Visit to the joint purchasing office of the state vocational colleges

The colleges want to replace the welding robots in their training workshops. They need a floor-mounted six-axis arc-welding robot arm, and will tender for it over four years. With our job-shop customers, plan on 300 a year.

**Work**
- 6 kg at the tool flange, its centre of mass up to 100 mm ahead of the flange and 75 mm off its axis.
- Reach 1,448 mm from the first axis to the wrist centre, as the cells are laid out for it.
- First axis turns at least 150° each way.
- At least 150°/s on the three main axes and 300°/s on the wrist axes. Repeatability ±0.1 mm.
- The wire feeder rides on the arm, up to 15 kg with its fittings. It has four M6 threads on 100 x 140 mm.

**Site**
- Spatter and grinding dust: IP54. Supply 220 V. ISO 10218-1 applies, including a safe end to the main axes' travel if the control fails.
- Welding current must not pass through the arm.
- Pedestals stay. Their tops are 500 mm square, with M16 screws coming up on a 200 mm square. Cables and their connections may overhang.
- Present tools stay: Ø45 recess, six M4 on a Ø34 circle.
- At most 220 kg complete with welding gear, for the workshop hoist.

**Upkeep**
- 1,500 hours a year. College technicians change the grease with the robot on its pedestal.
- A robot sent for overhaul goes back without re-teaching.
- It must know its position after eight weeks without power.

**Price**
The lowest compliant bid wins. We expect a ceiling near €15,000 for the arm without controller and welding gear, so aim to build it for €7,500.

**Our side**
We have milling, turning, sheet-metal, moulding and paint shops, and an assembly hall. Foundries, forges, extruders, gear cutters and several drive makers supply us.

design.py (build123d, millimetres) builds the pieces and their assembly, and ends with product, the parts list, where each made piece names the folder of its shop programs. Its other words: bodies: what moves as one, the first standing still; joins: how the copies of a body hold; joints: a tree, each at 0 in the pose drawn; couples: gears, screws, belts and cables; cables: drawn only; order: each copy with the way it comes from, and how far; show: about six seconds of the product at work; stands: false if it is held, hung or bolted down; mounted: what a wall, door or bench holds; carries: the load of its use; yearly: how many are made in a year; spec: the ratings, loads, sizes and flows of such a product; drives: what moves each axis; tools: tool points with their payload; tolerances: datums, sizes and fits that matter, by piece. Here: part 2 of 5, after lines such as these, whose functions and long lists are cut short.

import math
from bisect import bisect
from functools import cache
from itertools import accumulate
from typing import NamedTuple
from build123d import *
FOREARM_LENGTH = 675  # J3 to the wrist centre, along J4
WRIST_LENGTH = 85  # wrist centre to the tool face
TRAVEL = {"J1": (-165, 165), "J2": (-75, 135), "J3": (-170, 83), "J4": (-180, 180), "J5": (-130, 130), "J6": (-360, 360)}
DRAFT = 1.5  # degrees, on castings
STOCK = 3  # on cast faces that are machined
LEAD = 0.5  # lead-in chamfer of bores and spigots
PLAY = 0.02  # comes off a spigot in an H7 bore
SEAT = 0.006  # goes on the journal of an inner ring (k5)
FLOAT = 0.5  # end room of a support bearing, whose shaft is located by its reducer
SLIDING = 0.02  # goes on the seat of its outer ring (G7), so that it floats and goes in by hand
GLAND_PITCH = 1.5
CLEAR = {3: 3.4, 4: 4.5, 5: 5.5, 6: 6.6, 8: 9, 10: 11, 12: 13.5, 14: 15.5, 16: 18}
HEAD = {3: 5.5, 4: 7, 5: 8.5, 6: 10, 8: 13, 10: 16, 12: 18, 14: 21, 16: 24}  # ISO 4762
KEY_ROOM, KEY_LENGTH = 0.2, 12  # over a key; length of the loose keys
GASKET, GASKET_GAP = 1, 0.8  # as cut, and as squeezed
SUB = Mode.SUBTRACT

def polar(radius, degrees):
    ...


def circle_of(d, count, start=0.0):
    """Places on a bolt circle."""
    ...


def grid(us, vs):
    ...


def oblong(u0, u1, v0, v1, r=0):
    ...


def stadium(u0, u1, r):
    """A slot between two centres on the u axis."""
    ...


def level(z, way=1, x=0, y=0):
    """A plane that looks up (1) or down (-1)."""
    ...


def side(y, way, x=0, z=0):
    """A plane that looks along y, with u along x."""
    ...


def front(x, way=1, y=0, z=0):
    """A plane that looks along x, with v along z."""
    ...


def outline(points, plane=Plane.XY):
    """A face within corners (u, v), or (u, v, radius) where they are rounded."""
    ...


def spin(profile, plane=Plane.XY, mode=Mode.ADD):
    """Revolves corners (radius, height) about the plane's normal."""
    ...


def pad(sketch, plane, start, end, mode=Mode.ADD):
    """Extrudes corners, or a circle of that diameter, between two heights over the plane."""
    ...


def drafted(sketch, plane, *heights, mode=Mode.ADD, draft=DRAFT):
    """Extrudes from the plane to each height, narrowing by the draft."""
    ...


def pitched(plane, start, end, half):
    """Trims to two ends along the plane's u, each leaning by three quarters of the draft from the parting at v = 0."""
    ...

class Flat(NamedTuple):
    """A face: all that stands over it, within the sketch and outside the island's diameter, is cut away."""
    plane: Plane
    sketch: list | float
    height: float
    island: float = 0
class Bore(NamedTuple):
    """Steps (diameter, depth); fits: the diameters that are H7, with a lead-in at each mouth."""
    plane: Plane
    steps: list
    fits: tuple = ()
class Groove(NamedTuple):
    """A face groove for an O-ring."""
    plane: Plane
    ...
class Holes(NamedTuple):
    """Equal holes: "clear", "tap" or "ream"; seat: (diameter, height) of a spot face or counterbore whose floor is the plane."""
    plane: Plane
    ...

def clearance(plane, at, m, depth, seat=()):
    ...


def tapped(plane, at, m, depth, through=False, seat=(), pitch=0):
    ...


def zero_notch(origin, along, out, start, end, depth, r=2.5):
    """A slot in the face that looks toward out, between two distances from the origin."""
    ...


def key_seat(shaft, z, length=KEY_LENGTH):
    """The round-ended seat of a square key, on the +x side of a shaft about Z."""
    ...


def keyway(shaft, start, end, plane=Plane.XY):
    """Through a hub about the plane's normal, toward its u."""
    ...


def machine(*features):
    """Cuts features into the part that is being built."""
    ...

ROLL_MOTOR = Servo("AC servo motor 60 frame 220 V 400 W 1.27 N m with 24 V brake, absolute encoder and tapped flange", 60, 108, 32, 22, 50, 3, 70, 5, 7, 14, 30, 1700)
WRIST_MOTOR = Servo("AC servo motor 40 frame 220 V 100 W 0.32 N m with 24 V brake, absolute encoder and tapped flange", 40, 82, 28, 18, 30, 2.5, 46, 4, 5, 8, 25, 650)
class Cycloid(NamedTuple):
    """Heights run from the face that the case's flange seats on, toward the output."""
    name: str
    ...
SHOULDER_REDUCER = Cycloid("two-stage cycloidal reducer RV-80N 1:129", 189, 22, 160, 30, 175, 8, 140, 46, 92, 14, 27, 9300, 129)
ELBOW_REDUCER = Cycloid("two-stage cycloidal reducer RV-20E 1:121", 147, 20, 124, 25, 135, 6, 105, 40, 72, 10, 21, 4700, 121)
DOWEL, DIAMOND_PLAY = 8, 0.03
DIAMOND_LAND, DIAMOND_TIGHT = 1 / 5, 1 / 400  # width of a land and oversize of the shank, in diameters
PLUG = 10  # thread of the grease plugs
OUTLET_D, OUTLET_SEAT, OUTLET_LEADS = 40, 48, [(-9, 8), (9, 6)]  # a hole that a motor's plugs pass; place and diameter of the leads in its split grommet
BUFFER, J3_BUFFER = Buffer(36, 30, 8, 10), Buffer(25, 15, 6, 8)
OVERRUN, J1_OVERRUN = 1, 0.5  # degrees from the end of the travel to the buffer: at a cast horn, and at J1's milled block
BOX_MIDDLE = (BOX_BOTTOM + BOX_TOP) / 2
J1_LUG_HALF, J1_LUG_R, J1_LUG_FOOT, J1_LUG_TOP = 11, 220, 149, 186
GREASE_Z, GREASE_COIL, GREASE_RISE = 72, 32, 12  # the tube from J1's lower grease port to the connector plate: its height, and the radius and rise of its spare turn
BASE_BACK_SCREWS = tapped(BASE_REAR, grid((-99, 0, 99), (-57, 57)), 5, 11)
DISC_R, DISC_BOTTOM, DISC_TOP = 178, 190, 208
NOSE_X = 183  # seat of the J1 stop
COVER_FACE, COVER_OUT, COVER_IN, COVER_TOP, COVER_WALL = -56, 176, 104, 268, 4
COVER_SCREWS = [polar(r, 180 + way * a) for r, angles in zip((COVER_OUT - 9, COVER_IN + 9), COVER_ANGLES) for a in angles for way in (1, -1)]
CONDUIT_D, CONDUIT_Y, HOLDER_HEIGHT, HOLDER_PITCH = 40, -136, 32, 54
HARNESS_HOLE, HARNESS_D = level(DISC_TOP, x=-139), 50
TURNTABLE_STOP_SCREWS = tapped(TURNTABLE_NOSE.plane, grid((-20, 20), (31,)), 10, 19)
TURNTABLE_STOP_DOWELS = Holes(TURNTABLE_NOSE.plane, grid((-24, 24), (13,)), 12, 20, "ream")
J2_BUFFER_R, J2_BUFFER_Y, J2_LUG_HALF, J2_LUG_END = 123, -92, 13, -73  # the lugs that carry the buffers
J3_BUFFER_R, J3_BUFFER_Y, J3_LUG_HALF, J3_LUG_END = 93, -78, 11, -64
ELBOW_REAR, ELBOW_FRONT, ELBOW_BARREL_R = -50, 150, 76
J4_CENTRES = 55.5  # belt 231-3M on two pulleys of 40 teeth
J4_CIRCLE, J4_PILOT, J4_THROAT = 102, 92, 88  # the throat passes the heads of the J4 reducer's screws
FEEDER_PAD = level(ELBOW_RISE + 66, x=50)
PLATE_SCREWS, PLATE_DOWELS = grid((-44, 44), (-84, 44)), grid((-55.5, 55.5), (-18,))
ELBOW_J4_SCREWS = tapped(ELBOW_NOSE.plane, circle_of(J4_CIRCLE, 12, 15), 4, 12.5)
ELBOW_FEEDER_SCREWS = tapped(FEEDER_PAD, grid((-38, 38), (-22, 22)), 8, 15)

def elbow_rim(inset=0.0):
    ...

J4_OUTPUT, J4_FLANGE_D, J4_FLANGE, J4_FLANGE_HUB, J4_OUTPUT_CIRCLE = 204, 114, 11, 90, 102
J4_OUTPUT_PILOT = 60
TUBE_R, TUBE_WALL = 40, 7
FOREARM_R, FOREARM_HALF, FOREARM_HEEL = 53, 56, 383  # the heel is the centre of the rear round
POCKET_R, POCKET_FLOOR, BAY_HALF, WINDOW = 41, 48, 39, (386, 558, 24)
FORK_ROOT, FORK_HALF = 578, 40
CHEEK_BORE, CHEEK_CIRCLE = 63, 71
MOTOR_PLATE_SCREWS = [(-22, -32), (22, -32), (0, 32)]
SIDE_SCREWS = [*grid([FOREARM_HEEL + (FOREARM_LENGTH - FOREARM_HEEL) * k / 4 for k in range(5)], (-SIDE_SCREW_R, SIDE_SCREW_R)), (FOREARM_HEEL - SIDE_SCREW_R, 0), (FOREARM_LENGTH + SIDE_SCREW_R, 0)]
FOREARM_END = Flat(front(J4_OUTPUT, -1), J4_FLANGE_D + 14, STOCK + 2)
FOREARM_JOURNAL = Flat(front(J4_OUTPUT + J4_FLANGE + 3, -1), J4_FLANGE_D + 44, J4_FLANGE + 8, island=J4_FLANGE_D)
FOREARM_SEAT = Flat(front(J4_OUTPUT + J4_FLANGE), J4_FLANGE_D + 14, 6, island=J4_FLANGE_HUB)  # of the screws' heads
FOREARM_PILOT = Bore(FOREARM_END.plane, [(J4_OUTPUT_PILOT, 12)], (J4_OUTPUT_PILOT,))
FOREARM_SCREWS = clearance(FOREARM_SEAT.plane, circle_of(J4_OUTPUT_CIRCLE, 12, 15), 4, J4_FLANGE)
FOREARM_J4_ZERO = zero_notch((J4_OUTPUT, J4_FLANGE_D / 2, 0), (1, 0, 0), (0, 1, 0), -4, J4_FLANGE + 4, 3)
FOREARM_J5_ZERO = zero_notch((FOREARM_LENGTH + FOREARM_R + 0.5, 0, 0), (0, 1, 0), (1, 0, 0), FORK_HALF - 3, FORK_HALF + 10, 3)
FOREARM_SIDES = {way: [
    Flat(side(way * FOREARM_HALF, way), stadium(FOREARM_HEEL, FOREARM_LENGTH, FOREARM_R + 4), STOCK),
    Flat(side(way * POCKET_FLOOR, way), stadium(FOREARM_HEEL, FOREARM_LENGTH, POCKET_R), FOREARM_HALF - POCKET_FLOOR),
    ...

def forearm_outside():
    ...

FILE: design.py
@cache
def forearm_rooms():
    """One core: tube, motor bay, windows, side pockets and fork, with their prints."""
    pilot, bore = J4_OUTPUT_PILOT / 2 - STOCK, TUBE_R - TUBE_WALL
    with BuildPart() as room:
        pad([(FOREARM_HEEL - 44, -46, 44), (FORK_ROOT - 9, -46, 10), (FORK_ROOT - 9, 46, 10), (FOREARM_HEEL - 44, 46, 44)], Plane.XZ, -BAY_HALF, BAY_HALF)
        fillet(room.edges().filter_by(Plane.XZ), 4)
        spin([(0, J4_OUTPUT - 46), (pilot, J4_OUTPUT - 45), (pilot, J4_OUTPUT + 18, 5), (bore, J4_OUTPUT + 30, 5), (bore - 1, 370), (0, 370)], front(0))
        pad(oblong(WINDOW[0], WINDOW[1], -WINDOW[2], WINDOW[2], 5), Plane.XZ, -FOREARM_HALF, FOREARM_HALF)
        pad(CHEEK_BORE - 2 * STOCK, side(0, 1, FOREARM_LENGTH), -FOREARM_HALF, FOREARM_HALF)
        with BuildPart():
            for way in (1, -1):
                pad(stadium(FOREARM_HEEL, FOREARM_LENGTH, POCKET_R - 2), side(way * (POCKET_FLOOR + 2), way), 0, 40)
            pitched(front(0), -84, 84, POCKET_R)
        half = FORK_HALF + 0.8
        drafted([(FORK_ROOT - 1, -half, 14), (765, -half), (765, half), (FORK_ROOT - 1, half, 14)], Plane.XY, 80, -80, draft=1.1)
    return [room.part]


@cache
def make_forearm():
    with BuildPart() as forearm:
        add(forearm_outside())
        add(forearm_rooms(), mode=SUB)
        machine(FOREARM_END, FOREARM_JOURNAL, FOREARM_SEAT, FOREARM_PILOT, FOREARM_SCREWS, *FOREARM_SIDES[1], *FOREARM_SIDES[-1], FOREARM_J4_ZERO, FOREARM_J5_ZERO)
    return forearm.part


# ---------------------------------------------------------------- wrist housing
WRIST_R, WRIST_HALF, NOSE_D = 40, 37, 74
J5_OUTPUT, J5_PILOT, J5_CIRCLE, J5_WEB = 27, 38, 27, 7
J5_SEAL = (CHEEK_BORE, 71, 5)  # sits in the wrist housing; its lip runs on the case of J5's reducer
GEAR_ROOM, CARTRIDGE_CIRCLE = 37, 46
J6_SEAT, J6_PILOT, J6_CIRCLE = 44, 50, 66

WRIST_FAR = Flat(side(WRIST_HALF, 1), 2 * WRIST_R + 20, STOCK)
WRIST_NEAR = Flat(side(-WRIST_HALF, -1), 2 * WRIST_R + 20, STOCK)
WRIST_J5_BORE = Bore(WRIST_FAR.plane, [J5_SEAL[1:], (CHEEK_BORE + 3, WRIST_HALF - J5_OUTPUT - 2), (J5_PILOT, WRIST_HALF - J5_OUTPUT)], (J5_SEAL[1], J5_PILOT))
WRIST_GEAR_BORE = Bore(WRIST_NEAR.plane, [(GEAR_ROOM, WRIST_HALF + J5_OUTPUT - J5_WEB)], (GEAR_ROOM,))
WRIST_J5_BOLTS = clearance(side(J5_OUTPUT - J5_WEB, -1), circle_of(J5_CIRCLE, 6, 30), 5, J5_WEB)
WRIST_CARTRIDGE_SCREWS = tapped(WRIST_NEAR.plane, circle_of(CARTRIDGE_CIRCLE, 4, 45), 3, 9)
WRIST_FRONT = Flat(front(J6_SEAT), NOSE_D + 12, STOCK + 1)
WRIST_J6_BORE = Bore(WRIST_FRONT.plane, [(J6_PILOT, 7), (30, J6_SEAT - 9)], (J6_PILOT,))
WRIST_J6_SCREWS = tapped(WRIST_FRONT.plane, circle_of(J6_CIRCLE, 6, 30), 3, 8)
WRIST_PLUG = tapped(front(3 - WRIST_R, -1), [(0, 0)], PLUG, 22, True, (18, 6))


@cache
def wrist_outside():
    with BuildPart() as body:
        drafted(2 * WRIST_R + 2, Plane.XZ, WRIST_HALF + STOCK, -WRIST_HALF - STOCK)
        with BuildPart():
            spin([(0, 0), (NOSE_D / 2 - 1, 0), (NOSE_D / 2 - 0.2, J6_SEAT + 5), (0, J6_SEAT + 5)], front(0))
            pitched(Plane.XY, -10, J6_SEAT + 3.5, NOSE_D / 2 + 1)
    return body.part


@cache
def wrist_rooms():
    with BuildPart() as room:
        spin([(0, -65), (15, -65), (16, 0), (15.5, J5_OUTPUT - J5_WEB - 2, 2), (7, J5_OUTPUT - J5_WEB - 2), (7, J5_OUTPUT + 4), (30.5, J5_OUTPUT + 4, 2), (29.5, 65), (0, 65)], side(0, 1))
        spin([(0, 0), (12.5, 0), (12.5, J6_SEAT - 4), (21, J6_SEAT - 4), (21, J6_SEAT + 30), (0, J6_SEAT + 31)], front(0))
    return [room.part]


@cache
def make_wrist_housing():
    with BuildPart() as wrist:
        add(wrist_outside())
        add(wrist_rooms(), mode=SUB)
        machine(WRIST_FAR, WRIST_NEAR, WRIST_J5_BORE, WRIST_GEAR_BORE, WRIST_J5_BOLTS, WRIST_CARTRIDGE_SCREWS, WRIST_FRONT, WRIST_J6_BORE, WRIST_J6_SCREWS, WRIST_PLUG)
    return wrist.part


# ---------------------------------------------------------------- covers and their gaskets
SIDE_COVER_HEIGHT, SIDE_COVER_SEAT, COVER_STOCK = 21.5, 9, 2
SIDE_COVER_SCREWS = [(u - FOREARM_HEEL, v) for u, v in SIDE_SCREWS]
SIDE_COVER_LENGTH = FOREARM_LENGTH - FOREARM_HEEL
SIDE_COVER_FACE = Flat(level(0, -1), stadium(0, SIDE_COVER_LENGTH, FOREARM_R + 4), COVER_STOCK)
SIDE_COVER_HOLES = clearance(level(SIDE_COVER_SEAT), SIDE_COVER_SCREWS, 4, SIDE_COVER_SEAT, (8, SIDE_COVER_HEIGHT - SIDE_COVER_SEAT))

ELBOW_COVER_HEIGHT, ELBOW_COVER_SEAT = 46, 9
ELBOW_COVER_SCREWS = [*grid((-54.5, 54.5), (-46, 10)), (0, 54.5), (0, -94.5)]
ELBOW_COVER_FACE = Flat(level(0, -1, y=-40), elbow_rim(-4), COVER_STOCK)
ELBOW_COVER_HOLES = clearance(level(ELBOW_COVER_SEAT), ELBOW_COVER_SCREWS, 4, ELBOW_COVER_SEAT)
ELBOW_COVER_NOTCHES = [Flat(Plane((u, v, ELBOW_COVER_SEAT), (u, 0, 0) if u else (0, v, 0), (0, 0, 1)), stadium(0, 12, 4.2), ELBOW_COVER_HEIGHT - ELBOW_COVER_SEAT) for u, v in ELBOW_COVER_SCREWS]

COVER_BOTTOM = DISC_TOP + GASKET_GAP
CABLE_COVER_FACE = Flat(level(COVER_BOTTOM, -1), oblong(-COVER_OUT - 4, COVER_FACE + 4, -COVER_OUT, COVER_OUT), COVER_STOCK)
CABLE_COVER_HOLES = clearance(level(COVER_TOP - 16), COVER_SCREWS, 5, COVER_TOP - 16 - COVER_BOTTOM, (11, 16))
CABLE_COVER_GLAND = tapped(front(COVER_FACE - 3, y=CONDUIT_Y, z=DISC_TOP + HOLDER_HEIGHT), [(0, 0)], 36, 10, True, (50, 4), GLAND_PITCH)
CABLE_COVER_SEAT = Flat(level(COVER_TOP - 2, x=HARNESS_HOLE.origin.X), OUTLET_SEAT, 2)
CABLE_COVER_OUTLET = Bore(CABLE_COVER_SEAT.plane, [(OUTLET_D, 6)])  # for the J1 motor's leads
NOTCH_R, NOTCH_HEIGHT, NOTCH_WALL = 8, 14, 10  # the J2 motor's leads leave by notches in the rim, so that the cover lifts off them
NOTCHES = [front(COVER_FACE, y=way * 100, z=DISC_TOP + NOTCH_HEIGHT) for way in (-1, 1)]
CABLE_COVER_NOTCHES = [Flat(at.offset(-NOTCH_WALL - 1), oblong(-NOTCH_R, NOTCH_R, -NOTCH_HEIGHT - NOTCH_R, NOTCH_R, NOTCH_R), NOTCH_WALL + 1) for at in NOTCHES]


def crescent(inset, face, z=COVER_BOTTOM - COVER_STOCK):
    """The cable cover's plan: the part of a ring that lies behind x = face."""
    with BuildSketch(level(z)) as plan:
        Circle(COVER_OUT - inset)
        Circle(COVER_IN + inset, mode=SUB)
        with Locations((face + COVER_OUT, 0)):
            Rectangle(2 * COVER_OUT, 2 * COVER_OUT, mode=SUB)
        fillet(plan.vertices().filter_by(lambda v: v.X > face - 1), 4)
    return plan.sketch


def cover_room(plan, height, corner, screws=(), boss=0):
    """The core of a cover: the room between its screw bosses, with the print below the rim."""
    with BuildPart() as room:
        extrude(plan, height, taper=2)
        fillet(room.faces().sort_by(Axis.Z)[-1].edges(), corner)
        extrude([-face for face in plan.faces()], 20, taper=3)
        for u, v in screws:
            spin([(0, 0), (boss, 0), (boss + 0.035 * height, height), (0, height)], level(plan.center().Z, x=u, y=v), SUB)
    return room.part


@cache
def side_cover_outside():
    with BuildPart() as body:
        drafted(stadium(0, SIDE_COVER_LENGTH, FOREARM_R), level(-COVER_STOCK), SIDE_COVER_HEIGHT + COVER_STOCK, draft=2)
        fillet(body.faces().sort_by(Axis.Z)[-1].edges(), 8)
    return body.part


@cache
def side_cover_room():
    return cover_room(outline(stadium(0, SIDE_COVER_LENGTH, FOREARM_R - 4.5), level(-COVER_STOCK)), SIDE_COVER_HEIGHT + COVER_STOCK - 4, 4, SIDE_COVER_SCREWS, 5.6)


@cache
def make_side_cover():
    with BuildPart() as cover:
        add(side_cover_outside())
        add(side_cover_room(), mode=SUB)
        machine(SIDE_COVER_FACE, SIDE_COVER_HOLES)
    return cover.part


@cache
def elbow_cover_outside():
    with BuildPart() as body:
        drafted(elbow_rim(), level(-COVER_STOCK), ELBOW_COVER_HEIGHT + COVER_STOCK, draft=2)
        fillet(body.faces().sort_by(Axis.Z)[-1].edges(), 30)
    return body.part


@cache
def elbow_cover_room():
    return cover_room(outline(elbow_rim(4.5), level(-COVER_STOCK)), ELBOW_COVER_HEIGHT + COVER_STOCK - 4, 26, ELBOW_COVER_SCREWS + PLATE_SCREWS, 7.5)  # bosses also press the gasket round the J4 plate's screws


@cache
def make_elbow_cover():
    with BuildPart() as cover:
        add(elbow_cover_outside())
        add(elbow_cover_room(), mode=SUB)
        machine(ELBOW_COVER_FACE, *ELBOW_COVER_NOTCHES, ELBOW_COVER_HOLES)
    return cover.part


@cache
def cable_cover_outside():
    with BuildPart() as body:
        extrude(crescent(0, COVER_FACE), COVER_TOP - COVER_BOTTOM + COVER_STOCK, taper=DRAFT)
        fillet(body.faces().sort_by(Axis.Z)[-1].edges(), 2)
    return body.part


@cache
def cable_cover_room():
    height = COVER_TOP - COVER_BOTTOM + COVER_STOCK - 7
    with BuildPart() as room:
        add(cover_room(crescent(COVER_WALL + 0.5, COVER_FACE - 9), height, 2))
        for u, v in COVER_SCREWS:  # each boss runs square into its wall
            to_wall = Vector(u, v) * (1 if math.hypot(u, v) > (COVER_OUT + COVER_IN) / 2 else -1)
            drafted(stadium(0, 12, 8.5), Plane((u, v, COVER_TOP - 7), to_wall, (0, 0, 1)), -height, mode=SUB, draft=2)
    return room.part


@cache
def make_cable_cover():
    with BuildPart() as cover:
        add(cable_cover_outside())
        add(cable_cover_room(), mode=SUB)
        machine(CABLE_COVER_FACE, CABLE_COVER_HOLES, CABLE_COVER_GLAND, CABLE_COVER_SEAT, CABLE_COVER_OUTLET, *CABLE_COVER_NOTCHES)
    return cover.part


def gasket(outer, inner, screws, m, patches=()):
    with BuildPart() as sheet:
        extrude(outer, GASKET)
        extrude(inner, GASKET, mode=SUB)
        with Locations(*screws):
            Cylinder(m + 2, GASKET, align=(Align.CENTER, Align.CENTER, Align.MIN))
        for u, v in patches:
            add(extrude(outer, GASKET, mode=Mode.PRIVATE).intersect(pad(15, level(0, x=u, y=v), 0, GASKET, Mode.PRIVATE)))
        machine(clearance(level(GASKET), screws, m, GASKET))
    return sheet.part


@cache
def make_side_gasket():
    return gasket(outline(stadium(0, SIDE_COVER_LENGTH, FOREARM_R - 0.2)), outline(stadium(0, SIDE_COVER_LENGTH, FOREARM_R - 7)), SIDE_COVER_SCREWS, 4)


@cache
def make_elbow_gasket():
    return gasket(outline(elbow_rim(0.2)), outline(elbow_rim(7)), ELBOW_COVER_SCREWS, 4, PLATE_SCREWS)


@cache
def make_cover_gasket():
    return gasket(crescent(0.2, COVER_FACE - 0.2, 0), crescent(7, COVER_FACE - 10, 0), COVER_SCREWS, 5)


# ---------------------------------------------------------------- connector plate, battery cover and battery board
PANEL, PANEL_OUTLINE = 12, oblong(-108, 108, -64.5, 64.5, 9)  # thick enough to keep the screws' threads blind
SOCKET_U = 62  # the connector, size 16B: cut-out 35 x 86, screws on 32 x 103
SOCKET_SCREWS, SOCKET_FLANGE = grid((-16, 16), (-51.5, 51.5)), 6.5
SOCKET_WINDOW = oblong(SOCKET_U - 17.5, SOCKET_U + 17.5, -43, 43, 2)
# The cells and their board ride on a cover of their own, over a hatch in the plate; the hatch also gives a hand the way to the earth screws and the grease tube.
HATCH_U, HATCH, HATCH_OUTLINE, HATCH_SCREWS = -50, oblong(-40, 40, -43, 43, 8), oblong(-50, 50, -52, 52, 8), grid((-42, 42), (-45, 45))
BOARD_SIZE, BOARD_AT, BOARD_THICK, SPACER, SPACER_STUD = (70, 38), (0, 22), 1.6, 10, 6
BOARD_SCREWS, BOARD_INLETS, BOARD_OUTLET = grid((-31, 31), (-15, 15)), [(18, -6), (-16, -6)], (0, 14)
CELL_D, CELL_LENGTH, CLIP_AT, CLIP_REACH = 14.3, 50.3, grid((-8, 8), (-20,)), 13
PANEL_HOLES = clearance(level(PANEL), BASE_BACK_SCREWS.at, 5, PANEL)
PANEL_SOCKET_SCREWS = tapped(level(PANEL), [(SOCKET_U + u, v) for u, v in SOCKET_SCREWS], 4, 7.8)
PANEL_INSIDE = Plane((0, 0, 0), (-1, 0, 0), (0, 0, -1))
PANEL_HATCH_SCREWS = tapped(level(PANEL, x=HATCH_U), HATCH_SCREWS, 4, 8.3)
HATCH_HOLES = clearance(level(PANEL), HATCH_SCREWS, 4, PANEL)
HATCH_BOARD_SCREWS = tapped(PANEL_INSIDE, [(BOARD_AT[0] + u, BOARD_AT[1] + v) for u, v in BOARD_SCREWS], 3, SPACER_STUD + 1)
HATCH_CLIP_SCREWS = tapped(PANEL_INSIDE, CLIP_AT, 4, 6)
PANEL_EARTH = tapped(PANEL_INSIDE, [(-18, 30)], 4, 6.3)
PANEL_GREASE = tapped(level(PANEL), [(20, GREASE_Z + GREASE_RISE - BOX_MIDDLE)], 16, PANEL, True, pitch=GLAND_PITCH)


@cache
def make_connector_plate():
    with BuildPart() as plate:
        pad(PANEL_OUTLINE, Plane.XY, 0, PANEL)
        pad(SOCKET_WINDOW, Plane.XY, 0, PANEL, SUB)
        pad(HATCH, level(0, x=HATCH_U), 0, PANEL, SUB)
        machine(PANEL_HOLES, PANEL_SOCKET_SCREWS, PANEL_HATCH_SCREWS, PANEL_EARTH, PANEL_GREASE)
    return plate.part


@cache
def make_battery_cover():
    with BuildPart() as cover:
        pad(HATCH_OUTLINE, Plane.XY, 0, PANEL)
        machine(HATCH_HOLES, HATCH_BOARD_SCREWS, HATCH_CLIP_SCREWS)
    return cover.part


@cache
def make_battery_gasket():
    return gasket(outline(HATCH_OUTLINE), outline(HATCH), HATCH_SCREWS, 4)


@cache
def make_plate_gasket():
    return gasket(outline(PANEL_OUTLINE), outline(oblong(-95, 95, -51, 52, 12)), PANEL_HOLES.at, 5)


@cache
def make_battery_board():
    with BuildPart() as board:
        pad(oblong(-BOARD_SIZE[0] / 2, BOARD_SIZE[0] / 2, -BOARD_SIZE[1] / 2, BOARD_SIZE[1] / 2), Plane.XY, 0, BOARD_THICK)
        machine(Holes(level(BOARD_THICK), BOARD_SCREWS, 3.2, BOARD_THICK, through=True))
    return board.part


# ---------------------------------------------------------------- stops: each meets a buffer squarely, just past the travel
# Stretched, at full speed and with 6 kg, J1 brings 325 J, its rotor included, and J2 320 J, with its rotor and its fall. A buffer takes 390 J, in 18 mm at 21 kN.
# J3 brings 65 J; its buffer takes 79 J, in 7.7 mm at 10 kN. The hardest stop is J1's, 80 rad/s2 at most: 160 MPa of shear in the block's dowels, and 800 N m across J4.
J1_STOP_THICK, J1_STOP_ROOT, J1_STOP_END = 34, J1_LUG_TOP - DISC_BOTTOM, J1_LUG_FOOT + 2 - DISC_BOTTOM
J1_STOP_ANGLE = math.radians(180 - TRAVEL["J1"][1] - J1_OVERRUN)  # from the base's lug, as it meets the buffer
J1_STOP_SIDE = [(17, J1_STOP_END, 2), (17, J1_STOP_ROOT, 8.5), (36, 2, 5), (34, 44, 8)]
J1_STOP_OUTLINE = [*J1_STOP_SIDE, *((-u, v, r) for u, v, r in J1_STOP_SIDE[::-1])]
J1_STOP_FLANK = [(((NOSE_X + z) * math.sin(J1_STOP_ANGLE) - J1_LUG_HALF - BUFFER.height) / math.cos(J1_STOP_ANGLE), z) for z in (0, J1_STOP_THICK)]
J1_STOP_FLANKS = [Flat(side(J1_STOP_ROOT + 1, -1), [(way * u, z) for u, z in (*J1_STOP_FLANK, (24, J1_STOP_THICK), (24, 0))], J1_STOP_ROOT + 1 - J1_STOP_END) for way in (1, -1)]
J1_STOP_SEAT = 19
J1_STOP_HOLES = clearance(level(J1_STOP_SEAT), TURNTABLE_STOP_SCREWS.at, 10, J1_STOP_SEAT, (17.5, J1_STOP_THICK - J1_STOP_SEAT))
J1_STOP_DOWELS = Holes(level(J1_STOP_THICK), TURNTABLE_STOP_DOWELS.at, TURNTABLE_STOP_DOWELS.d, J1_STOP_THICK, "ream", True)
STOP_STOCK = 2


class Stop(NamedTuple):
    """A cast ring under all of a reducer's case screws, with a horn for each end of the travel; the two horns back each other."""
    reducer: Cycloid
    d: float
    thick: float
    ends: tuple  # angles of the arm's lug at the ends of the travel; the horns lie counter-clockwise from the first to the second
    face: float  # from the lug's middle to the buffer's face
    reach: float
    tip: float
    heights: tuple  # of the horns, from the seat
    gate: int  # the side, along y, where a flat takes off the gate

    faces = property(lambda self: [Flat(level(0, -1), self.d + 1, -self.heights[0]), Flat(level(self.thick), self.d + 1, self.heights[1] - self.thick)])
    flat = property(lambda self: Flat(side(self.gate * (self.d / 2 - STOP_STOCK), self.gate), oblong(-24, 24, -20, 20), 2 * STOP_STOCK))
    bore = property(lambda self: Bore(level(self.thick), [(self.reducer.spigot_d + 1, self.thick)]))
    holes = property(lambda self: clearance(level(self.thick), self.reducer.bolts, self.reducer.screw, self.thick))


J2_STOP = Stop(SHOULDER_REDUCER, 196, 10, (90 - TRAVEL["J2"][0], 450 - TRAVEL["J2"][1]), J2_LUG_HALF + BUFFER.height, J2_BUFFER_R + 19, 14, (-19, 15), 1)
J3_STOP = Stop(ELBOW_REDUCER, 150, 8, (TRAVEL["J3"][1] - 90, TRAVEL["J3"][0] + 270), J3_LUG_HALF + J3_BUFFER.height, J3_BUFFER_R + 13, 9, (-15, 11), -1)


@cache
def make_j1_stop():
    with BuildPart() as block:
        pad(J1_STOP_OUTLINE, Plane.XY, 0, J1_STOP_THICK)
        machine(*J1_STOP_FLANKS, J1_STOP_HOLES, J1_STOP_DOWELS)
    return block.part


@cache
def stop_casting(stop):
    r, middle, between = stop.d / 2, stop.thick / 2, sum(stop.ends) / 2
    horn = [(r - 30, stop.face, 0), (stop.reach, stop.face, 3), (stop.reach, stop.face + stop.tip, 6)]
    first, second = ([(*tuple(Vector(u, way * v).rotate(Axis.Z, end + way * OVERRUN))[:2], corner) for u, v, corner in horn] for end, way in zip(stop.ends, (1, -1)))
    with BuildPart() as ring:
        drafted([*first, (*polar(r + 8, between), 30), *second[::-1]], level(middle), *(height - middle for height in stop.heights))
        for way, height in zip((-1, 1), stop.heights):
            spin([(0, middle + STOP_STOCK), (r - 3, middle + STOP_STOCK, 2), (r - 2, abs(height - middle) + 1), (0, abs(height - middle) + 1)], level(middle, way), SUB)
        drafted(stop.d, level(middle), middle + STOP_STOCK, -middle - STOP_STOCK)
        bore = stop.reducer.spigot_d / 2 - STOP_STOCK
        spin([(0, -20), (bore + 0.6, -20), (bore, 0), (bore + 0.6, 20), (0, 20)], level(middle), SUB)
    return ring.part


def stop_ring(stop):
    with BuildPart() as piece:
        add(stop_casting(stop))
        machine(*stop.faces, stop.flat, stop.bore, stop.holes)
    return piece.part


@cache
def make_j2_stop():
    return stop_ring(J2_STOP)


@cache
def make_j3_stop():
    return stop_ring(J3_STOP)


# Forearm, wrist and 6 kg centred 100 mm ahead tilt J4 by 71 N m at rest, and by 233 N m at most at J3's set peak of 350 N m; its size 25 reducer allows 258 N m, and its bearing 1,500 N m at a standstill.
# In the hardest stop on a buffer, 800 N m, no M4 of the three circles gets over 2.7 kN, against 8.5 kN proof load.
J4_HOUSING_D, J4_HOUSING_FLOOR, J4_HOUSING_SEAT, J4_SPIGOT = 116, 8, 14, 5
J4_HOUSING_LENGTH = J4_OUTPUT - ELBOW_FRONT - 1  # its skirt covers the reducer's rim, up to the forearm's flange
J4_HUB, J4_BODY_D, J4_CASE_CIRCLE, J4_RIM_D = 45, 85, 77, 110  # strain wave unit, size 25
J4_SEAL = (J4_BODY_D, 95, 4)  # the reducer's own, behind its bearing
J4_HOUSING_OUTSIDE = [(J4_PILOT / 2 - PLAY / 2 - LEAD, -J4_SPIGOT), (J4_PILOT / 2 - PLAY / 2, LEAD - J4_SPIGOT), (J4_PILOT / 2 - PLAY / 2, 0), (J4_HOUSING_D / 2 - 1, 0), (J4_HOUSING_D / 2, 1), (J4_HOUSING_D / 2, J4_HOUSING_LENGTH - LEAD), (J4_HOUSING_D / 2 - LEAD, J4_HOUSING_LENGTH)]
J4_HOUSING_BORE = Bore(level(J4_HOUSING_LENGTH), [(J4_RIM_D + 1, J4_HOUSING_LENGTH - J4_HOUSING_SEAT), (J4_BODY_D, J4_HOUSING_LENGTH - J4_HOUSING_FLOOR), (J4_HUB, J4_HOUSING_LENGTH + J4_SPIGOT)], (J4_BODY_D, J4_HUB))
J4_HOUSING_BOLTS = clearance(level(J4_HOUSING_SEAT), ELBOW_J4_SCREWS.at, 4, J4_HOUSING_SEAT)
J4_CASE_BOLTS = clearance(level(-J4_SPIGOT, -1), circle_of(J4_CASE_CIRCLE, 16, 11.25), 4, J4_SPIGOT + J4_HOUSING_FLOOR)
J4_HOUSING_ZERO = zero_notch((0, 0, J4_HOUSING_LENGTH), (1, 0, 0), (0, 0, 1), J4_RIM_D / 2 - 4, J4_HOUSING_D / 2 + 4, 5)

B6805, B688 = (25, 37, 7), (8, 16, 5)  # bore, outside, width
J4_PLATE, J4_SLIDE, J4_SOCKET = 10, 1.5, (128, 146)
J4_PLATE_BEARING = Bore(level(0, -1), [(B6805[1] + SLIDING, B6805[2] + FLOAT), (B6805[1] - 3, J4_PLATE)], (B6805[1] + SLIDING,))
J4_PLATE_BOLTS = clearance(level(J4_PLATE - 4.5), PLATE_SCREWS, 4, J4_PLATE - 4.5, (8, 4.5))
J4_PLATE_DOWELS = Holes(level(J4_PLATE), PLATE_DOWELS, 4, J4_PLATE, "ream", True)
J4_PLATE_COVER = tapped(level(J4_PLATE), ELBOW_COVER_SCREWS, 4, J4_PLATE, True)
SLEEVE_D, SLEEVE_BORE, SLEEVE_REAR, SLEEVE_FRONT = 46, 41, ELBOW_REAR - 1.5, ELBOW_FRONT + 3.5  # a standing tube that keeps the leads in the elbow off the J4 shaft
SLEEVE_OUTSIDE = [(SLEEVE_D / 2 - LEAD, SLEEVE_REAR), (SLEEVE_D / 2, SLEEVE_REAR + LEAD), (SLEEVE_D / 2, ELBOW_FRONT - J4_SPIGOT), (J4_HUB / 2 + 0.025, ELBOW_FRONT - J4_SPIGOT), (J4_HUB / 2 + 0.025, SLEEVE_FRONT - LEAD), (J4_HUB / 2 - LEAD, SLEEVE_FRONT)]
J4_PLATE_SLEEVE = Groove(level(0, -1), SLEEVE_BORE - 1, 2.5)
POWER_PLUG, ENCODER_PLUG, PLUG_EARS, PLUG_WEB = (10, 9, 25), (8, 7, 20), 1.5, 2  # width, height, mated length; one behind the other, the four plugs pass the guard tube
WRIST_PLUGS, WRIST_PLUG_RISE = {("J5", False): -8, ("J5", True): -24, ("J6", False): 24, ("J6", True): 8}, 32  # by axis, and whether it is the encoder's
J4_PLATE_RECESS = Flat(level(J4_PLATE - PLUG_WEB, -1, y=WRIST_PLUG_RISE), oblong(-33, 33, -6, 6, 3), J4_PLATE - PLUG_WEB)
J4_PLATE_WINDOWS = [Flat(level(J4_PLATE - PLUG_WEB, x=u, y=WRIST_PLUG_RISE), oblong(-w / 2 - PLUG_EARS, w / 2 + PLUG_EARS, -h / 2 - 0.1, h / 2 + 0.1, 1.5), PLUG_WEB)
                    for (_, encoder), u in WRIST_PLUGS.items() for w, h, _ in [ENCODER_PLUG if encoder else POWER_PLUG]]
GUARD_POST, GUARD_HOLDER = 20, 3  # the holder of the guard tube's rear end stands on two posts, behind the pulley
J4_PLATE_POSTS = tapped(level(J4_PLATE), grid((-34, 34), (0,)), 4, J4_PLATE, True)
J4_MOTOR_BOLTS = [(u, v - J4_CENTRES) for u, v in ROLL_MOTOR.bolts]
J4_PLATE_SLOTS = [Flat(level(0), oblong(u - w / 2, u + w / 2, v - w / 2 - J4_SLIDE, v + w / 2 + J4_SLIDE, w / 2), J4_PLATE) for (u, v), w in [((0, -J4_CENTRES), ROLL_MOTOR.spigot + 0.2), *((at, CLEAR[5]) for at in J4_MOTOR_BOLTS)]]
TENSIONER_AT, TENSIONER_THICK, TENSIONER_OUTLINE = (J4_MOTOR_BOLTS[0][0], -17), 8, oblong(-4.5, 19.5, -4, 4)
TENSIONER_BOLTS = clearance(level(TENSIONER_THICK), [(7.5, 0), (15, 0)], 3, TENSIONER_THICK)
TENSIONER_THREAD = tapped(side(4, 1, z=TENSIONER_THICK / 2), [(0, 0)], 4, 8, True)
J4_PLATE_TENSIONER = tapped(level(J4_PLATE, x=TENSIONER_AT[0], y=TENSIONER_AT[1]), TENSIONER_BOLTS.at, 3, J4_PLATE, True)

J4_SHAFT_D, J4_SHAFT_BORE, J4_SHAFT_REAR = 28, 20, -79
J4_SHAFT_OUTSIDE = [(12, J4_SHAFT_REAR), (12.5 - PLAY / 2, J4_SHAFT_REAR + LEAD), (12.5 - PLAY / 2, ELBOW_REAR - B6805[2] - 1), (12.5 + SEAT / 2, ELBOW_REAR - B6805[2]), (12.5 + SEAT / 2, ELBOW_REAR), (J4_SHAFT_D / 2, ELBOW_REAR), (J4_SHAFT_D / 2, J4_SOCKET[0]), (12.5 - PLAY / 2, J4_SOCKET[0]), (12.5 - PLAY / 2, J4_SOCKET[1] - LEAD), (12, J4_SOCKET[1])]
J4_SHAFT_KEYS = [key_seat(B6805[0], x) for x in (ELBOW_REAR - J4_PLATE - 7, J4_SOCKET[0] + 8)]
GUARD_D, GUARD_WALL, GUARD_REAR, GUARD_BUSH = 18, 1, ELBOW_REAR - J4_PLATE - GUARD_POST - GUARD_HOLDER - 1, 9
GUARD_FRONT = J4_OUTPUT + FOREARM_PILOT.steps[0][1]

GUARD_BUSH_OUTSIDE = [(J4_OUTPUT_PILOT / 2 - LEAD, 0), (J4_OUTPUT_PILOT / 2 + 0.04, LEAD), (J4_OUTPUT_PILOT / 2 + 0.04, GUARD_BUSH - LEAD), (J4_OUTPUT_PILOT / 2 - LEAD, GUARD_BUSH)]
GUARD_BUSH_BORE = Bore(level(GUARD_BUSH), [(GUARD_D - 0.1, GUARD_BUSH)], (GUARD_D - 0.1,))
GUARD_PIN = 22  # pins the tube in its bush; the forearm's bore keeps it in
GUARD_BUSH_PIN = Holes(front(J4_OUTPUT_PILOT / 2 + 0.1, z=GUARD_BUSH / 2), [(0, 0)], 4, GUARD_PIN, "ream", True)
GUARD_TUBE_PIN = Holes(front(GUARD_D / 2, z=GUARD_FRONT - GUARD_BUSH / 2), [(0, 0)], 4.1, 2, through=True)


def turned(outside, *features):
    """A piece revolved from its outside, with its bores and holes."""
    with BuildPart() as piece:
        spin([(0, outside[0][1]), *outside, (0, outside[-1][1])])
        machine(*features)
    return piece.part


@cache
def make_j4_housing():
    return turned(J4_HOUSING_OUTSIDE, J4_HOUSING_BORE, J4_HOUSING_BOLTS, J4_CASE_BOLTS, J4_HOUSING_ZERO)


@cache
def make_j4_plate():
    with BuildPart() as plate:
        pad(elbow_rim(), Plane.XY, 0, J4_PLATE)
        machine(J4_PLATE_BEARING, J4_PLATE_BOLTS, J4_PLATE_DOWELS, J4_PLATE_COVER, J4_PLATE_TENSIONER, *J4_PLATE_SLOTS)
        machine(J4_PLATE_SLEEVE, J4_PLATE_RECESS, *J4_PLATE_WINDOWS, J4_PLATE_POSTS)
    return plate.part


@cache
def make_tensioner():
    with BuildPart() as block:
        pad(TENSIONER_OUTLINE, Plane.XY, 0, TENSIONER_THICK)
        machine(TENSIONER_BOLTS, TENSIONER_THREAD)
    return block.part


@cache
def make_j4_shaft():
    return turned(J4_SHAFT_OUTSIDE, Bore(level(J4_SOCKET[1]), [(J4_SHAFT_BORE, J4_SOCKET[1] - J4_SHAFT_REAR)]), *J4_SHAFT_KEYS)


@cache
def make_guard_tube():
    with BuildPart() as tube:
        spin(oblong(GUARD_D / 2 - GUARD_WALL, GUARD_D / 2, GUARD_REAR, GUARD_FRONT))
        machine(GUARD_TUBE_PIN)
    return tube.part


@cache
def make_guard_holder():
    with BuildPart() as holder:
        reach = J4_PLATE_POSTS.at[1][0]
        pad([(-reach - 6, -5, 4), (0, -16, 16), (reach + 6, -5, 4), (reach + 6, 5, 4), (0, 16, 16), (-reach - 6, 5, 4)], Plane.XY, 0, GUARD_HOLDER)
        machine(Holes(level(GUARD_HOLDER), [(0, 0)], GUARD_D + 0.5, GUARD_HOLDER, through=True), Holes(level(GUARD_HOLDER), J4_PLATE_POSTS.at, 4.3, GUARD_HOLDER, through=True))
    return holder.part


@cache
def make_shaft_sleeve():
    return turned(SLEEVE_OUTSIDE, Bore(level(SLEEVE_FRONT), [(SLEEVE_BORE, SLEEVE_FRONT - SLEEVE_REAR)]))


@cache
def make_guard_bush():
    return turned(GUARD_BUSH_OUTSIDE, GUARD_BUSH_BORE, GUARD_BUSH_PIN)


MOTOR_PLATE, MOTOR_PLATE_OUTLINE, MOTOR_PLATE_SLIDE = 4, oblong(-32, 32, -38.5, 38.5, 5), 2.5
MOTOR_PLATE_HOLES = [Holes(level(MOTOR_PLATE), [(0, 0)], WRIST_MOTOR.spigot + 0.3, MOTOR_PLATE, through=True), clearance(level(MOTOR_PLATE), WRIST_MOTOR.bolts, 4, MOTOR_PLATE)]

CHEEK_FLANGE_D, CARRIER_THICK = 79, 9
CARRIER_OUTSIDE = [(CHEEK_BORE / 2 - PLAY / 2 - LEAD, -5), (CHEEK_BORE / 2 - PLAY / 2, LEAD - 5), (CHEEK_BORE / 2 - PLAY / 2, 0), (CHEEK_FLANGE_D / 2, 0), (CHEEK_FLANGE_D / 2, CARRIER_THICK - LEAD), (CHEEK_FLANGE_D / 2 - LEAD, CARRIER_THICK)]
CARRIER_BORE = Bore(level(-5, -1), [(56, 5), (B6805[1] + SLIDING, 5 + B6805[2] + FLOAT), (B6805[1] - 3, 5 + CARRIER_THICK)], (B6805[1] + SLIDING,))
CARRIER_BOLTS = clearance(level(CARRIER_THICK), circle_of(CHEEK_CIRCLE, 6, 30), 4, CARRIER_THICK)

MITRE_MODULE, MITRE_TEETH, MITRE_BACK, MITRE_TOE, MITRE_SCREW = 1.25, 20, 25, 10, 19.5  # from the apex
CARTRIDGE_IN, CARTRIDGE_FLANGE, CARTRIDGE_SHOULDER = MITRE_BACK - WRIST_HALF, 5, POCKET_FLOOR - WRIST_HALF
CARTRIDGE_OUT = CARTRIDGE_SHOULDER + B6805[2]
CARTRIDGE_OUTSIDE = [(GEAR_ROOM / 2 - PLAY / 2 - LEAD, CARTRIDGE_IN), (GEAR_ROOM / 2 - PLAY / 2, CARTRIDGE_IN + LEAD), (GEAR_ROOM / 2 - PLAY / 2, 0), (27, 0), (27, CARTRIDGE_FLANGE), (14.2, CARTRIDGE_FLANGE), (14.2, CARTRIDGE_SHOULDER), (12.5 + SEAT / 2, CARTRIDGE_SHOULDER), (12.5 + SEAT / 2, CARTRIDGE_OUT - LEAD), (12, CARTRIDGE_OUT)]
# The outer rings of the cross shaft's bearings slide into H7 seats, and each holds the shaft one way against its shoulder; the gear's thrust keeps it on the inner one.
CROSS_END_PLAY = 0.1
CARTRIDGE_BORES = [Bore(level(CARTRIDGE_IN, -1), [(B688[1], B688[2]), (14, CARTRIDGE_OUT - CARTRIDGE_IN)], (B688[1],)), Bore(level(CARTRIDGE_OUT), [(B688[1], B688[2] + CROSS_END_PLAY)], (B688[1],))]
CARTRIDGE_BOLTS = clearance(level(CARTRIDGE_FLANGE), WRIST_CARTRIDGE_SCREWS.at, 3, CARTRIDGE_FLANGE)

PULLEY_HUB, HUB_WALL, PULLEY_START = 6, 6, POCKET_FLOOR + 9.5
CROSS_END, CROSS_COLLAR = POCKET_FLOOR + WRIST_MOTOR.shaft_length, (MITRE_BACK + B688[2], WRIST_HALF + CARTRIDGE_OUT - B688[2])
CROSS_SHAFT_OUTSIDE = [
    (3.5, MITRE_TOE), (4 - PLAY / 2, MITRE_TOE + LEAD), (4 - PLAY / 2, MITRE_BACK), (4 + SEAT / 2, MITRE_BACK + LEAD), (4 + SEAT / 2, CROSS_COLLAR[0]), (5, CROSS_COLLAR[0]),
    (5, CROSS_COLLAR[1]), (4 + SEAT / 2, CROSS_COLLAR[1]), (4 + SEAT / 2, CROSS_COLLAR[1] + B688[2]), (4 - PLAY / 2, PULLEY_START - 1), (4 - PLAY / 2, CROSS_END - LEAD), (3.5, CROSS_END)]
CROSS_SHAFT_KEYS = [key_seat(B688[0], z) for z in (MITRE_BACK - 1 - KEY_LENGTH / 2, PULLEY_START + 0.5 + KEY_LENGTH / 2)]

J6_FLANGE, J6_BODY_D, J6_OUTPUT, J6_OUTPUT_D, J6_OUTPUT_CIRCLE = 8, 56, 68, 38, 23
NOSE_LENGTH, J6_SEAL = 22, (48, J6_BODY_D, 4)
NOSE_OUTSIDE = [(NOSE_D / 2 - LEAD, 0), (NOSE_D / 2, LEAD), (NOSE_D / 2, NOSE_LENGTH - LEAD), (NOSE_D / 2 - LEAD, NOSE_LENGTH)]
NOSE_BORE = Bore(level(NOSE_LENGTH), [(J6_BODY_D, NOSE_LENGTH)], (J6_BODY_D,))
NOSE_BOLTS = clearance(level(10), WRIST_J6_SCREWS.at, 3, 10, (6, NOSE_LENGTH - 10))
NOSE_ZERO = zero_notch((NOSE_D / 2, 0, 0), (0, 0, 1), (1, 0, 0), -4, NOSE_LENGTH + 4, 4)  # its rear end is J5's, its front end J6's

FLANGE_D, FLANGE_RECESS, FLANGE_CIRCLE = 55, (45, 3), 34  # the tool face: 55 outside, recess 45 H7, six M4, pin hole 4 H7
FLANGE_BACK, FLANGE_HEAD = J6_OUTPUT - WRIST_LENGTH - 1.5, -10
FLANGE_OUTSIDE = [(J6_SEAL[0] / 2 - 1, FLANGE_BACK), (J6_SEAL[0] / 2, FLANGE_BACK + 2), (J6_SEAL[0] / 2, FLANGE_HEAD), (FLANGE_D / 2, FLANGE_HEAD), (FLANGE_D / 2, -LEAD), (FLANGE_D / 2 - LEAD, 0)]
FLANGE_BORES = [Bore(level(0), [FLANGE_RECESS], FLANGE_RECESS[:1]), Bore(level(FLANGE_BACK, -1), [(J6_OUTPUT_D, 1.5)], (J6_OUTPUT_D,))]
FLANGE_BOLTS = clearance(level(-8), circle_of(J6_OUTPUT_CIRCLE, 6, 30), 4, 9, (7.5, 5))
FLANGE_SCREWS = tapped(level(-FLANGE_RECESS[1]), circle_of(FLANGE_CIRCLE, 6), 4, 10)
FLANGE_PIN = Holes(FLANGE_SCREWS.plane, [polar(19, 30)], 4, 6, "ream")
FLANGE_ZERO = zero_notch((FLANGE_D / 2, 0, 0), (0, 0, 1), (1, 0, 0), FLANGE_HEAD - 4, 4, 3)


@cache
def make_motor_plate():
    with BuildPart() as plate:
        pad(MOTOR_PLATE_OUTLINE, Plane.XY, 0, MOTOR_PLATE)
        machine(*MOTOR_PLATE_HOLES)
        for u, v in MOTOR_PLATE_SCREWS:
            pad(stadium(-MOTOR_PLATE_SLIDE, MOTOR_PLATE_SLIDE, CLEAR[4] / 2), level(0, x=u, y=v), 0, MOTOR_PLATE, SUB)
    return plate.part


@cache
def make_bearing_carrier():
    return turned(CARRIER_OUTSIDE, CARRIER_BORE, CARRIER_BOLTS)


@cache
def make_cartridge():
    return turned(CARTRIDGE_OUTSIDE, *CARTRIDGE_BORES, CARTRIDGE_BOLTS)


@cache
def make_cross_shaft():
    return turned(CROSS_SHAFT_OUTSIDE, *CROSS_SHAFT_KEYS)


@cache
def make_wrist_nose():
    return turned(NOSE_OUTSIDE, NOSE_BORE, NOSE_BOLTS, NOSE_ZERO)


@cache
def make_tool_flange():
    return turned(FLANGE_OUTSIDE, *FLANGE_BORES, FLANGE_BOLTS, FLANGE_SCREWS, FLANGE_PIN, FLANGE_ZERO)


# ---------------------------------------------------------------- feeder bracket
# It stands on a laminate plate, and its four screws pass through insulating bushes: no metal joins the feeder to the earthed arm.
FEEDER_TILT, FEEDER_AT, FEEDER_RAIL = 8.5, (21, 290), 30
FEEDER = Pos(FEEDER_AT[0], 0, FEEDER_AT[1]) * Rot(0, -FEEDER_TILT, 0)  # the middle of the case's underside, on the elbow
BRACKET, BRACKET_BEND, BRACKET_HALF, BRACKET_WING = 3, 3, 48, 80
BRACKET_FOOT, BRACKET_TOP = (-6, 124), (-34, 94)  # along the elbow, and along the feeder
FEEDER_INSULATOR, FEEDER_INSULATOR_MARGIN = 5, 2
FEEDER_BUSH = (8, 12, 6, 20, 2.5)  # screw, sleeve and its length, collar and its thickness; the sleeve reaches into the plate
BRACKET_FLOOR = FEEDER_PAD.offset(FEEDER_INSULATOR)
BRACKET_FOOT_HOLES = Holes(BRACKET_FLOOR.offset(BRACKET), ELBOW_FEEDER_SCREWS.at, FEEDER_BUSH[1] + 0.5, BRACKET, through=True)
FEEDER_INSULATOR_HOLES = BRACKET_FOOT_HOLES._replace(plane=BRACKET_FLOOR, depth=FEEDER_INSULATOR)
BRACKET_TOP_HOLES = clearance(Plane(FEEDER * level(-FEEDER_RAIL - BRACKET, -1).location), grid((-20, 80), (-70, 70)), 6, BRACKET)


@cache
def make_feeder_insulator():
    (rear, toe), margin = BRACKET_FOOT, FEEDER_INSULATOR_MARGIN
    with BuildPart() as plate:
        pad(oblong(rear - margin, toe + margin, -BRACKET_HALF - margin, BRACKET_HALF + margin), level(FEEDER_PAD.origin.Z), 0, FEEDER_INSULATOR)
        machine(FEEDER_INSULATOR_HOLES)
    return plate.part


@cache
def make_feeder_bracket():
    t, r, half, floor = BRACKET, BRACKET_BEND, BRACKET_HALF, BRACKET_FLOOR.origin.Z
    along = Plane(FEEDER * front(0, z=-FEEDER_RAIL).location)
    with BuildPart() as bracket:
        foot = [(-half, floor, r + t), (half, floor, r + t), (half, floor + r + t), (half - t, floor + r + t), (half - t, floor + t, r), (t - half, floor + t, r), (t - half, floor + r + t), (-half, floor + r + t)]
        pad(foot, front(0), *BRACKET_FOOT)
        knees = [(FEEDER * Pos(u, 0, -FEEDER_RAIL - r - t)).position for u in BRACKET_TOP[::-1]]
        for way in (1, -1):
            pad([*((x, floor + r + t) for x in BRACKET_FOOT), *((p.X, p.Z) for p in knees)], Plane.XZ, *sorted((way * half, way * (half - t))))
            wing = [(half - t, -r - t), (half, -r - t), (half, -t, r), (BRACKET_WING, -t), (BRACKET_WING, 0), (half - t, 0, r + t)]
            pad([(way * p[0], *p[1:]) for p in wing], along, *BRACKET_TOP)
        machine(BRACKET_FOOT_HOLES, BRACKET_TOP_HOLES)
    return bracket.part


# ---------------------------------------------------------------- tooling: x runs out of the flange, -z toward torch and sensor
# The adapter is bolted to the flange through the laminate and through insulating bushes; the mount is bolted along the axis into the adapter. No pin bridges the laminate.
MOUNT_D, MOUNT_PILOT, STEM_D, STEM_END = 54, 20, 20, 112
ADAPTER_BACK, ADAPTER_SEAT, ADAPTER_FACE, MOUNT_SEAT = 5, 9, 17, 23
TOOL_BUSH = (4, 6, ADAPTER_SEAT - ADAPTER_BACK - 0.2, 9.5, 1.5)  # screw, sleeve and its length, collar and its thickness
INSULATOR_OUTSIDE = [
    (FLANGE_RECESS[0] / 2 - PLAY - LEAD, -FLANGE_RECESS[1]), (FLANGE_RECESS[0] / 2 - PLAY, LEAD - FLANGE_RECESS[1]), (FLANGE_RECESS[0] / 2 - PLAY, 0.2), (FLANGE_D / 2, 0.2),
    (FLANGE_D / 2, ADAPTER_BACK), (MOUNT_PILOT / 2 - PLAY, ADAPTER_BACK), (MOUNT_PILOT / 2 - PLAY, ADAPTER_BACK + 4 - LEAD), (MOUNT_PILOT / 2 - PLAY - LEAD, ADAPTER_BACK + 4)]
INSULATOR_BOLTS = clearance(level(ADAPTER_BACK), FLANGE_SCREWS.at, 4, ADAPTER_BACK + FLANGE_RECESS[1])
ADAPTER_OUTSIDE = [(MOUNT_D / 2 - LEAD, ADAPTER_BACK), (MOUNT_D / 2, ADAPTER_BACK + LEAD), (MOUNT_D / 2, ADAPTER_FACE - LEAD), (MOUNT_D / 2 - LEAD, ADAPTER_FACE)]
ADAPTER_BORE = Bore(level(ADAPTER_FACE), [(MOUNT_PILOT, ADAPTER_FACE - ADAPTER_BACK)], (MOUNT_PILOT,))
ADAPTER_BOLTS = Holes(level(ADAPTER_SEAT), FLANGE_SCREWS.at, TOOL_BUSH[1] + 0.2, ADAPTER_SEAT - ADAPTER_BACK, "clear", True, (10, ADAPTER_FACE - ADAPTER_SEAT))
ADAPTER_SCREWS = tapped(level(ADAPTER_FACE), circle_of(46, 3, 90), 4, ADAPTER_FACE - ADAPTER_BACK, True)
ADAPTER_PIN_ANGLE = 150
ADAPTER_PIN = Holes(level(ADAPTER_FACE), [polar(19, ADAPTER_PIN_ANGLE)], 4, ADAPTER_FACE - ADAPTER_BACK, "ream", True)
INSULATOR_PINS = [Holes(level(-FLANGE_RECESS[1], -1), [(u, -v) for u, v in FLANGE_PIN.at], 4, 4.5, "ream"), Holes(level(ADAPTER_BACK), ADAPTER_PIN.at, 4, 4.5, "ream")]

TORCH_Z, TORCH_SEAT, HOLDER_HALF, SLIT = -74, 32, 25, 2
HOLDER_X, HOLDER_LEG, HOLDER_CLAMP = (88, STEM_END, 182, 218), (-52, -30), (24, -98)
HOLDER_OUTLINE = [(HOLDER_X[0], HOLDER_CLAMP[0]), (HOLDER_X[0], HOLDER_LEG[0], 8), (HOLDER_X[2], HOLDER_LEG[0]), (HOLDER_X[2], HOLDER_CLAMP[1]), (HOLDER_X[3], HOLDER_CLAMP[1]), (HOLDER_X[3], HOLDER_LEG[1] - 14, 6), (HOLDER_X[3] - 14, HOLDER_LEG[1], 6), (HOLDER_X[1], HOLDER_LEG[1], 7), (HOLDER_X[1], HOLDER_CLAMP[0])]
HOLDER_STEM = Bore(front(HOLDER_X[0], -1), [(STEM_D, HOLDER_X[1] - HOLDER_X[0])], (STEM_D,))
HOLDER_TORCH = Bore(front(HOLDER_X[3], z=TORCH_Z), [(TORCH_SEAT, HOLDER_X[3] - HOLDER_X[2])], (TORCH_SEAT,))
HOLDER_NOSE = [(-HOLDER_HALF, -20), (HOLDER_HALF, -20), (HOLDER_HALF, HOLDER_CLAMP[0], 18), (-HOLDER_HALF, HOLDER_CLAMP[0], 18)]
HOLDER_STEM_SCREW = [clearance(side(-10, -1, 100, 16), [(0, 0)], 6, 10, (11, 15)), tapped(side(0, -1, 100, 16), [(0, 0)], 6, HOLDER_HALF, True)]
HOLDER_TORCH_SCREWS = [clearance(level(TORCH_Z - 19, -1, 200, -20), grid((-9, 9), (0,)), 4, 19, (7.5, 5)), tapped(level(TORCH_Z, -1, 200, -20), grid((-9, 9), (0,)), 4, 13)]
HOLDER_PLATE_SCREWS = [tapped(side(way * HOLDER_HALF, way, z=-41), [(110, 0), (130, 0)], 5, 11) for way in (1, -1)]

SENSOR = Pos(166, 0, -239) * Rot(0, -41, 0)  # the middle of the sensor's mounting face; x along it, z out of it
SENSOR_PLATE, SENSOR_PLATE_OUTLINE = 4, [(98, -20, 10), (140, -26, 10), (158, -128, 100), (177, -222, 8), (146, -250, 8), (117, -232, 8), (110, -140, 100)]
SENSOR_BLOCK = 32
SENSOR_BLOCK_OUTLINE = oblong(-20, 20, 0, SENSOR_BLOCK, 3)
SENSOR_BLOCK_SCREWS = [tapped(side(way * HOLDER_HALF, way, z=25), grid((-10, 10), (0,)), 4, 10) for way in (1, -1)]
SENSOR_BLOCK_BOLTS = clearance(level(SENSOR_BLOCK), grid((0,), (-14, 14)), 5, SENSOR_BLOCK)
SENSOR_PLATE_HOLES = [clearance(level(SENSOR_PLATE, y=-41), HOLDER_PLATE_SCREWS[0].at, 5, SENSOR_PLATE), clearance(level(SENSOR_PLATE), [(p.X, p.Z) for p in ((SENSOR * at).position for at in SENSOR_BLOCK_SCREWS[0].places())], 4, SENSOR_PLATE)]


@cache
def make_insulator():
    return turned(INSULATOR_OUTSIDE, INSULATOR_BOLTS, *INSULATOR_PINS)


@cache
def make_tool_adapter():
    return turned(ADAPTER_OUTSIDE, ADAPTER_BORE, ADAPTER_BOLTS, ADAPTER_SCREWS, ADAPTER_PIN)


@cache
def make_torch_holder():
    with BuildPart() as holder:
        pad(HOLDER_OUTLINE, Plane.XZ, -HOLDER_HALF, HOLDER_HALF)
        pad([(-HOLDER_HALF, -120), (HOLDER_HALF, -120), *HOLDER_NOSE[2:]], front(0), 0, HOLDER_X[3], Mode.INTERSECT)
        machine(HOLDER_STEM, HOLDER_TORCH, *HOLDER_STEM_SCREW, *HOLDER_TORCH_SCREWS, *HOLDER_PLATE_SCREWS)
        keyway(STEM_D, *HOLDER_X[:2], front(0))
        keyway(TORCH_SEAT, *HOLDER_X[2:], front(0, z=TORCH_Z))
        pad(oblong(HOLDER_X[0], HOLDER_X[1], 0, HOLDER_CLAMP[0]), Plane.XZ, -SLIT / 2, SLIT / 2, SUB)
        pad(oblong(HOLDER_X[2], HOLDER_X[3], -HOLDER_HALF, 0), level(TORCH_Z), -SLIT / 2, SLIT / 2, SUB)
    return holder.part


@cache
def make_sensor_plate():
    with BuildPart() as plate:
        pad(SENSOR_PLATE_OUTLINE, Plane.XY, 0, SENSOR_PLATE)
        machine(*SENSOR_PLATE_HOLES)
    return plate.part


@cache
def make_sensor_block():
    with BuildPart() as block:
        pad(SENSOR_BLOCK_OUTLINE, Plane.XZ, -HOLDER_HALF, HOLDER_HALF)
        machine(*SENSOR_BLOCK_SCREWS, SENSOR_BLOCK_BOLTS)
    return block.part


# ---------------------------------------------------------------- standard parts
def hexagon(flats):
    return [polar(flats / math.sqrt(3), 60 * k) for k in range(6)]


def ring(bore, outside, start, end):
    with BuildPart() as piece:
        spin(oblong(bore / 2, outside / 2, start, end))
    return piece.part


@cache
def make_cap_screw(m, length):
    with BuildPart() as screw:
        tip = min(0.12 * m, 0.6)
        spin([(0, -length), (m / 2 - tip, -length), (m / 2, tip - length), (m / 2, 0), (HEAD[m] / 2, 0), (HEAD[m] / 2, 0.9 * m), (0.45 * HEAD[m], m), (0, m)])
        pad(hexagon(0.8 * m), Plane.XY, 0.45 * m, m, SUB)
    return screw.part


@cache
def make_set_screw():
    with BuildPart() as screw:
        spin([(0, -5), (1.5, -5), (2, -4.5), (2, 0), (0, 0)])
        pad(hexagon(2), Plane.XY, -2, 0, SUB)
    return screw.part


WASHERS = {4: (4.3, 9, 0.8), 5: (5.3, 10, 1), 6: (6.4, 12, 1.6), 8: (8.4, 16, 1.6), 16: (17, 30, 3)}


@cache
def make_washer(m):
    return ring(*WASHERS[m][:2], 0, WASHERS[m][2])


@cache
def make_dowel(d, length):
    return turned([(0.4 * d, 0), (d / 2, d / 10), (d / 2, length - d / 10), (0.4 * d, length)])


@cache
def make_diamond_pin(d, length, head_length):
    """A round shank, and a head whose lands lie on x."""
    shank, head, neck, land = d * (1 + DIAMOND_TIGHT) / 2, (d - DIAMOND_PLAY) / 2, length - head_length, d * DIAMOND_LAND / 2
    ridge = math.sqrt(head ** 2 - land ** 2) * math.tan(math.radians(30)) + land
    with BuildPart() as pin:
        spin([(0, 0), (shank - d / 16, 0), (shank, d / 8), (shank, neck), (head, neck), (head, length - d / 4), (head - d / 8, length), (0, length)])
        for way in (1, -1):
            u, v = polar(d * 0.6, -30)
            pad([(0, way * ridge), (u, way * (ridge + v)), (u, way * d), (-u, way * d), (-u, way * (ridge + v))], Plane.XY, neck, length, SUB)
    return pin.part


@cache
def make_o_ring(bore, cord):
    with BuildPart() as seal:
        Torus((bore + cord) / 2, cord / 2)
    return seal.part
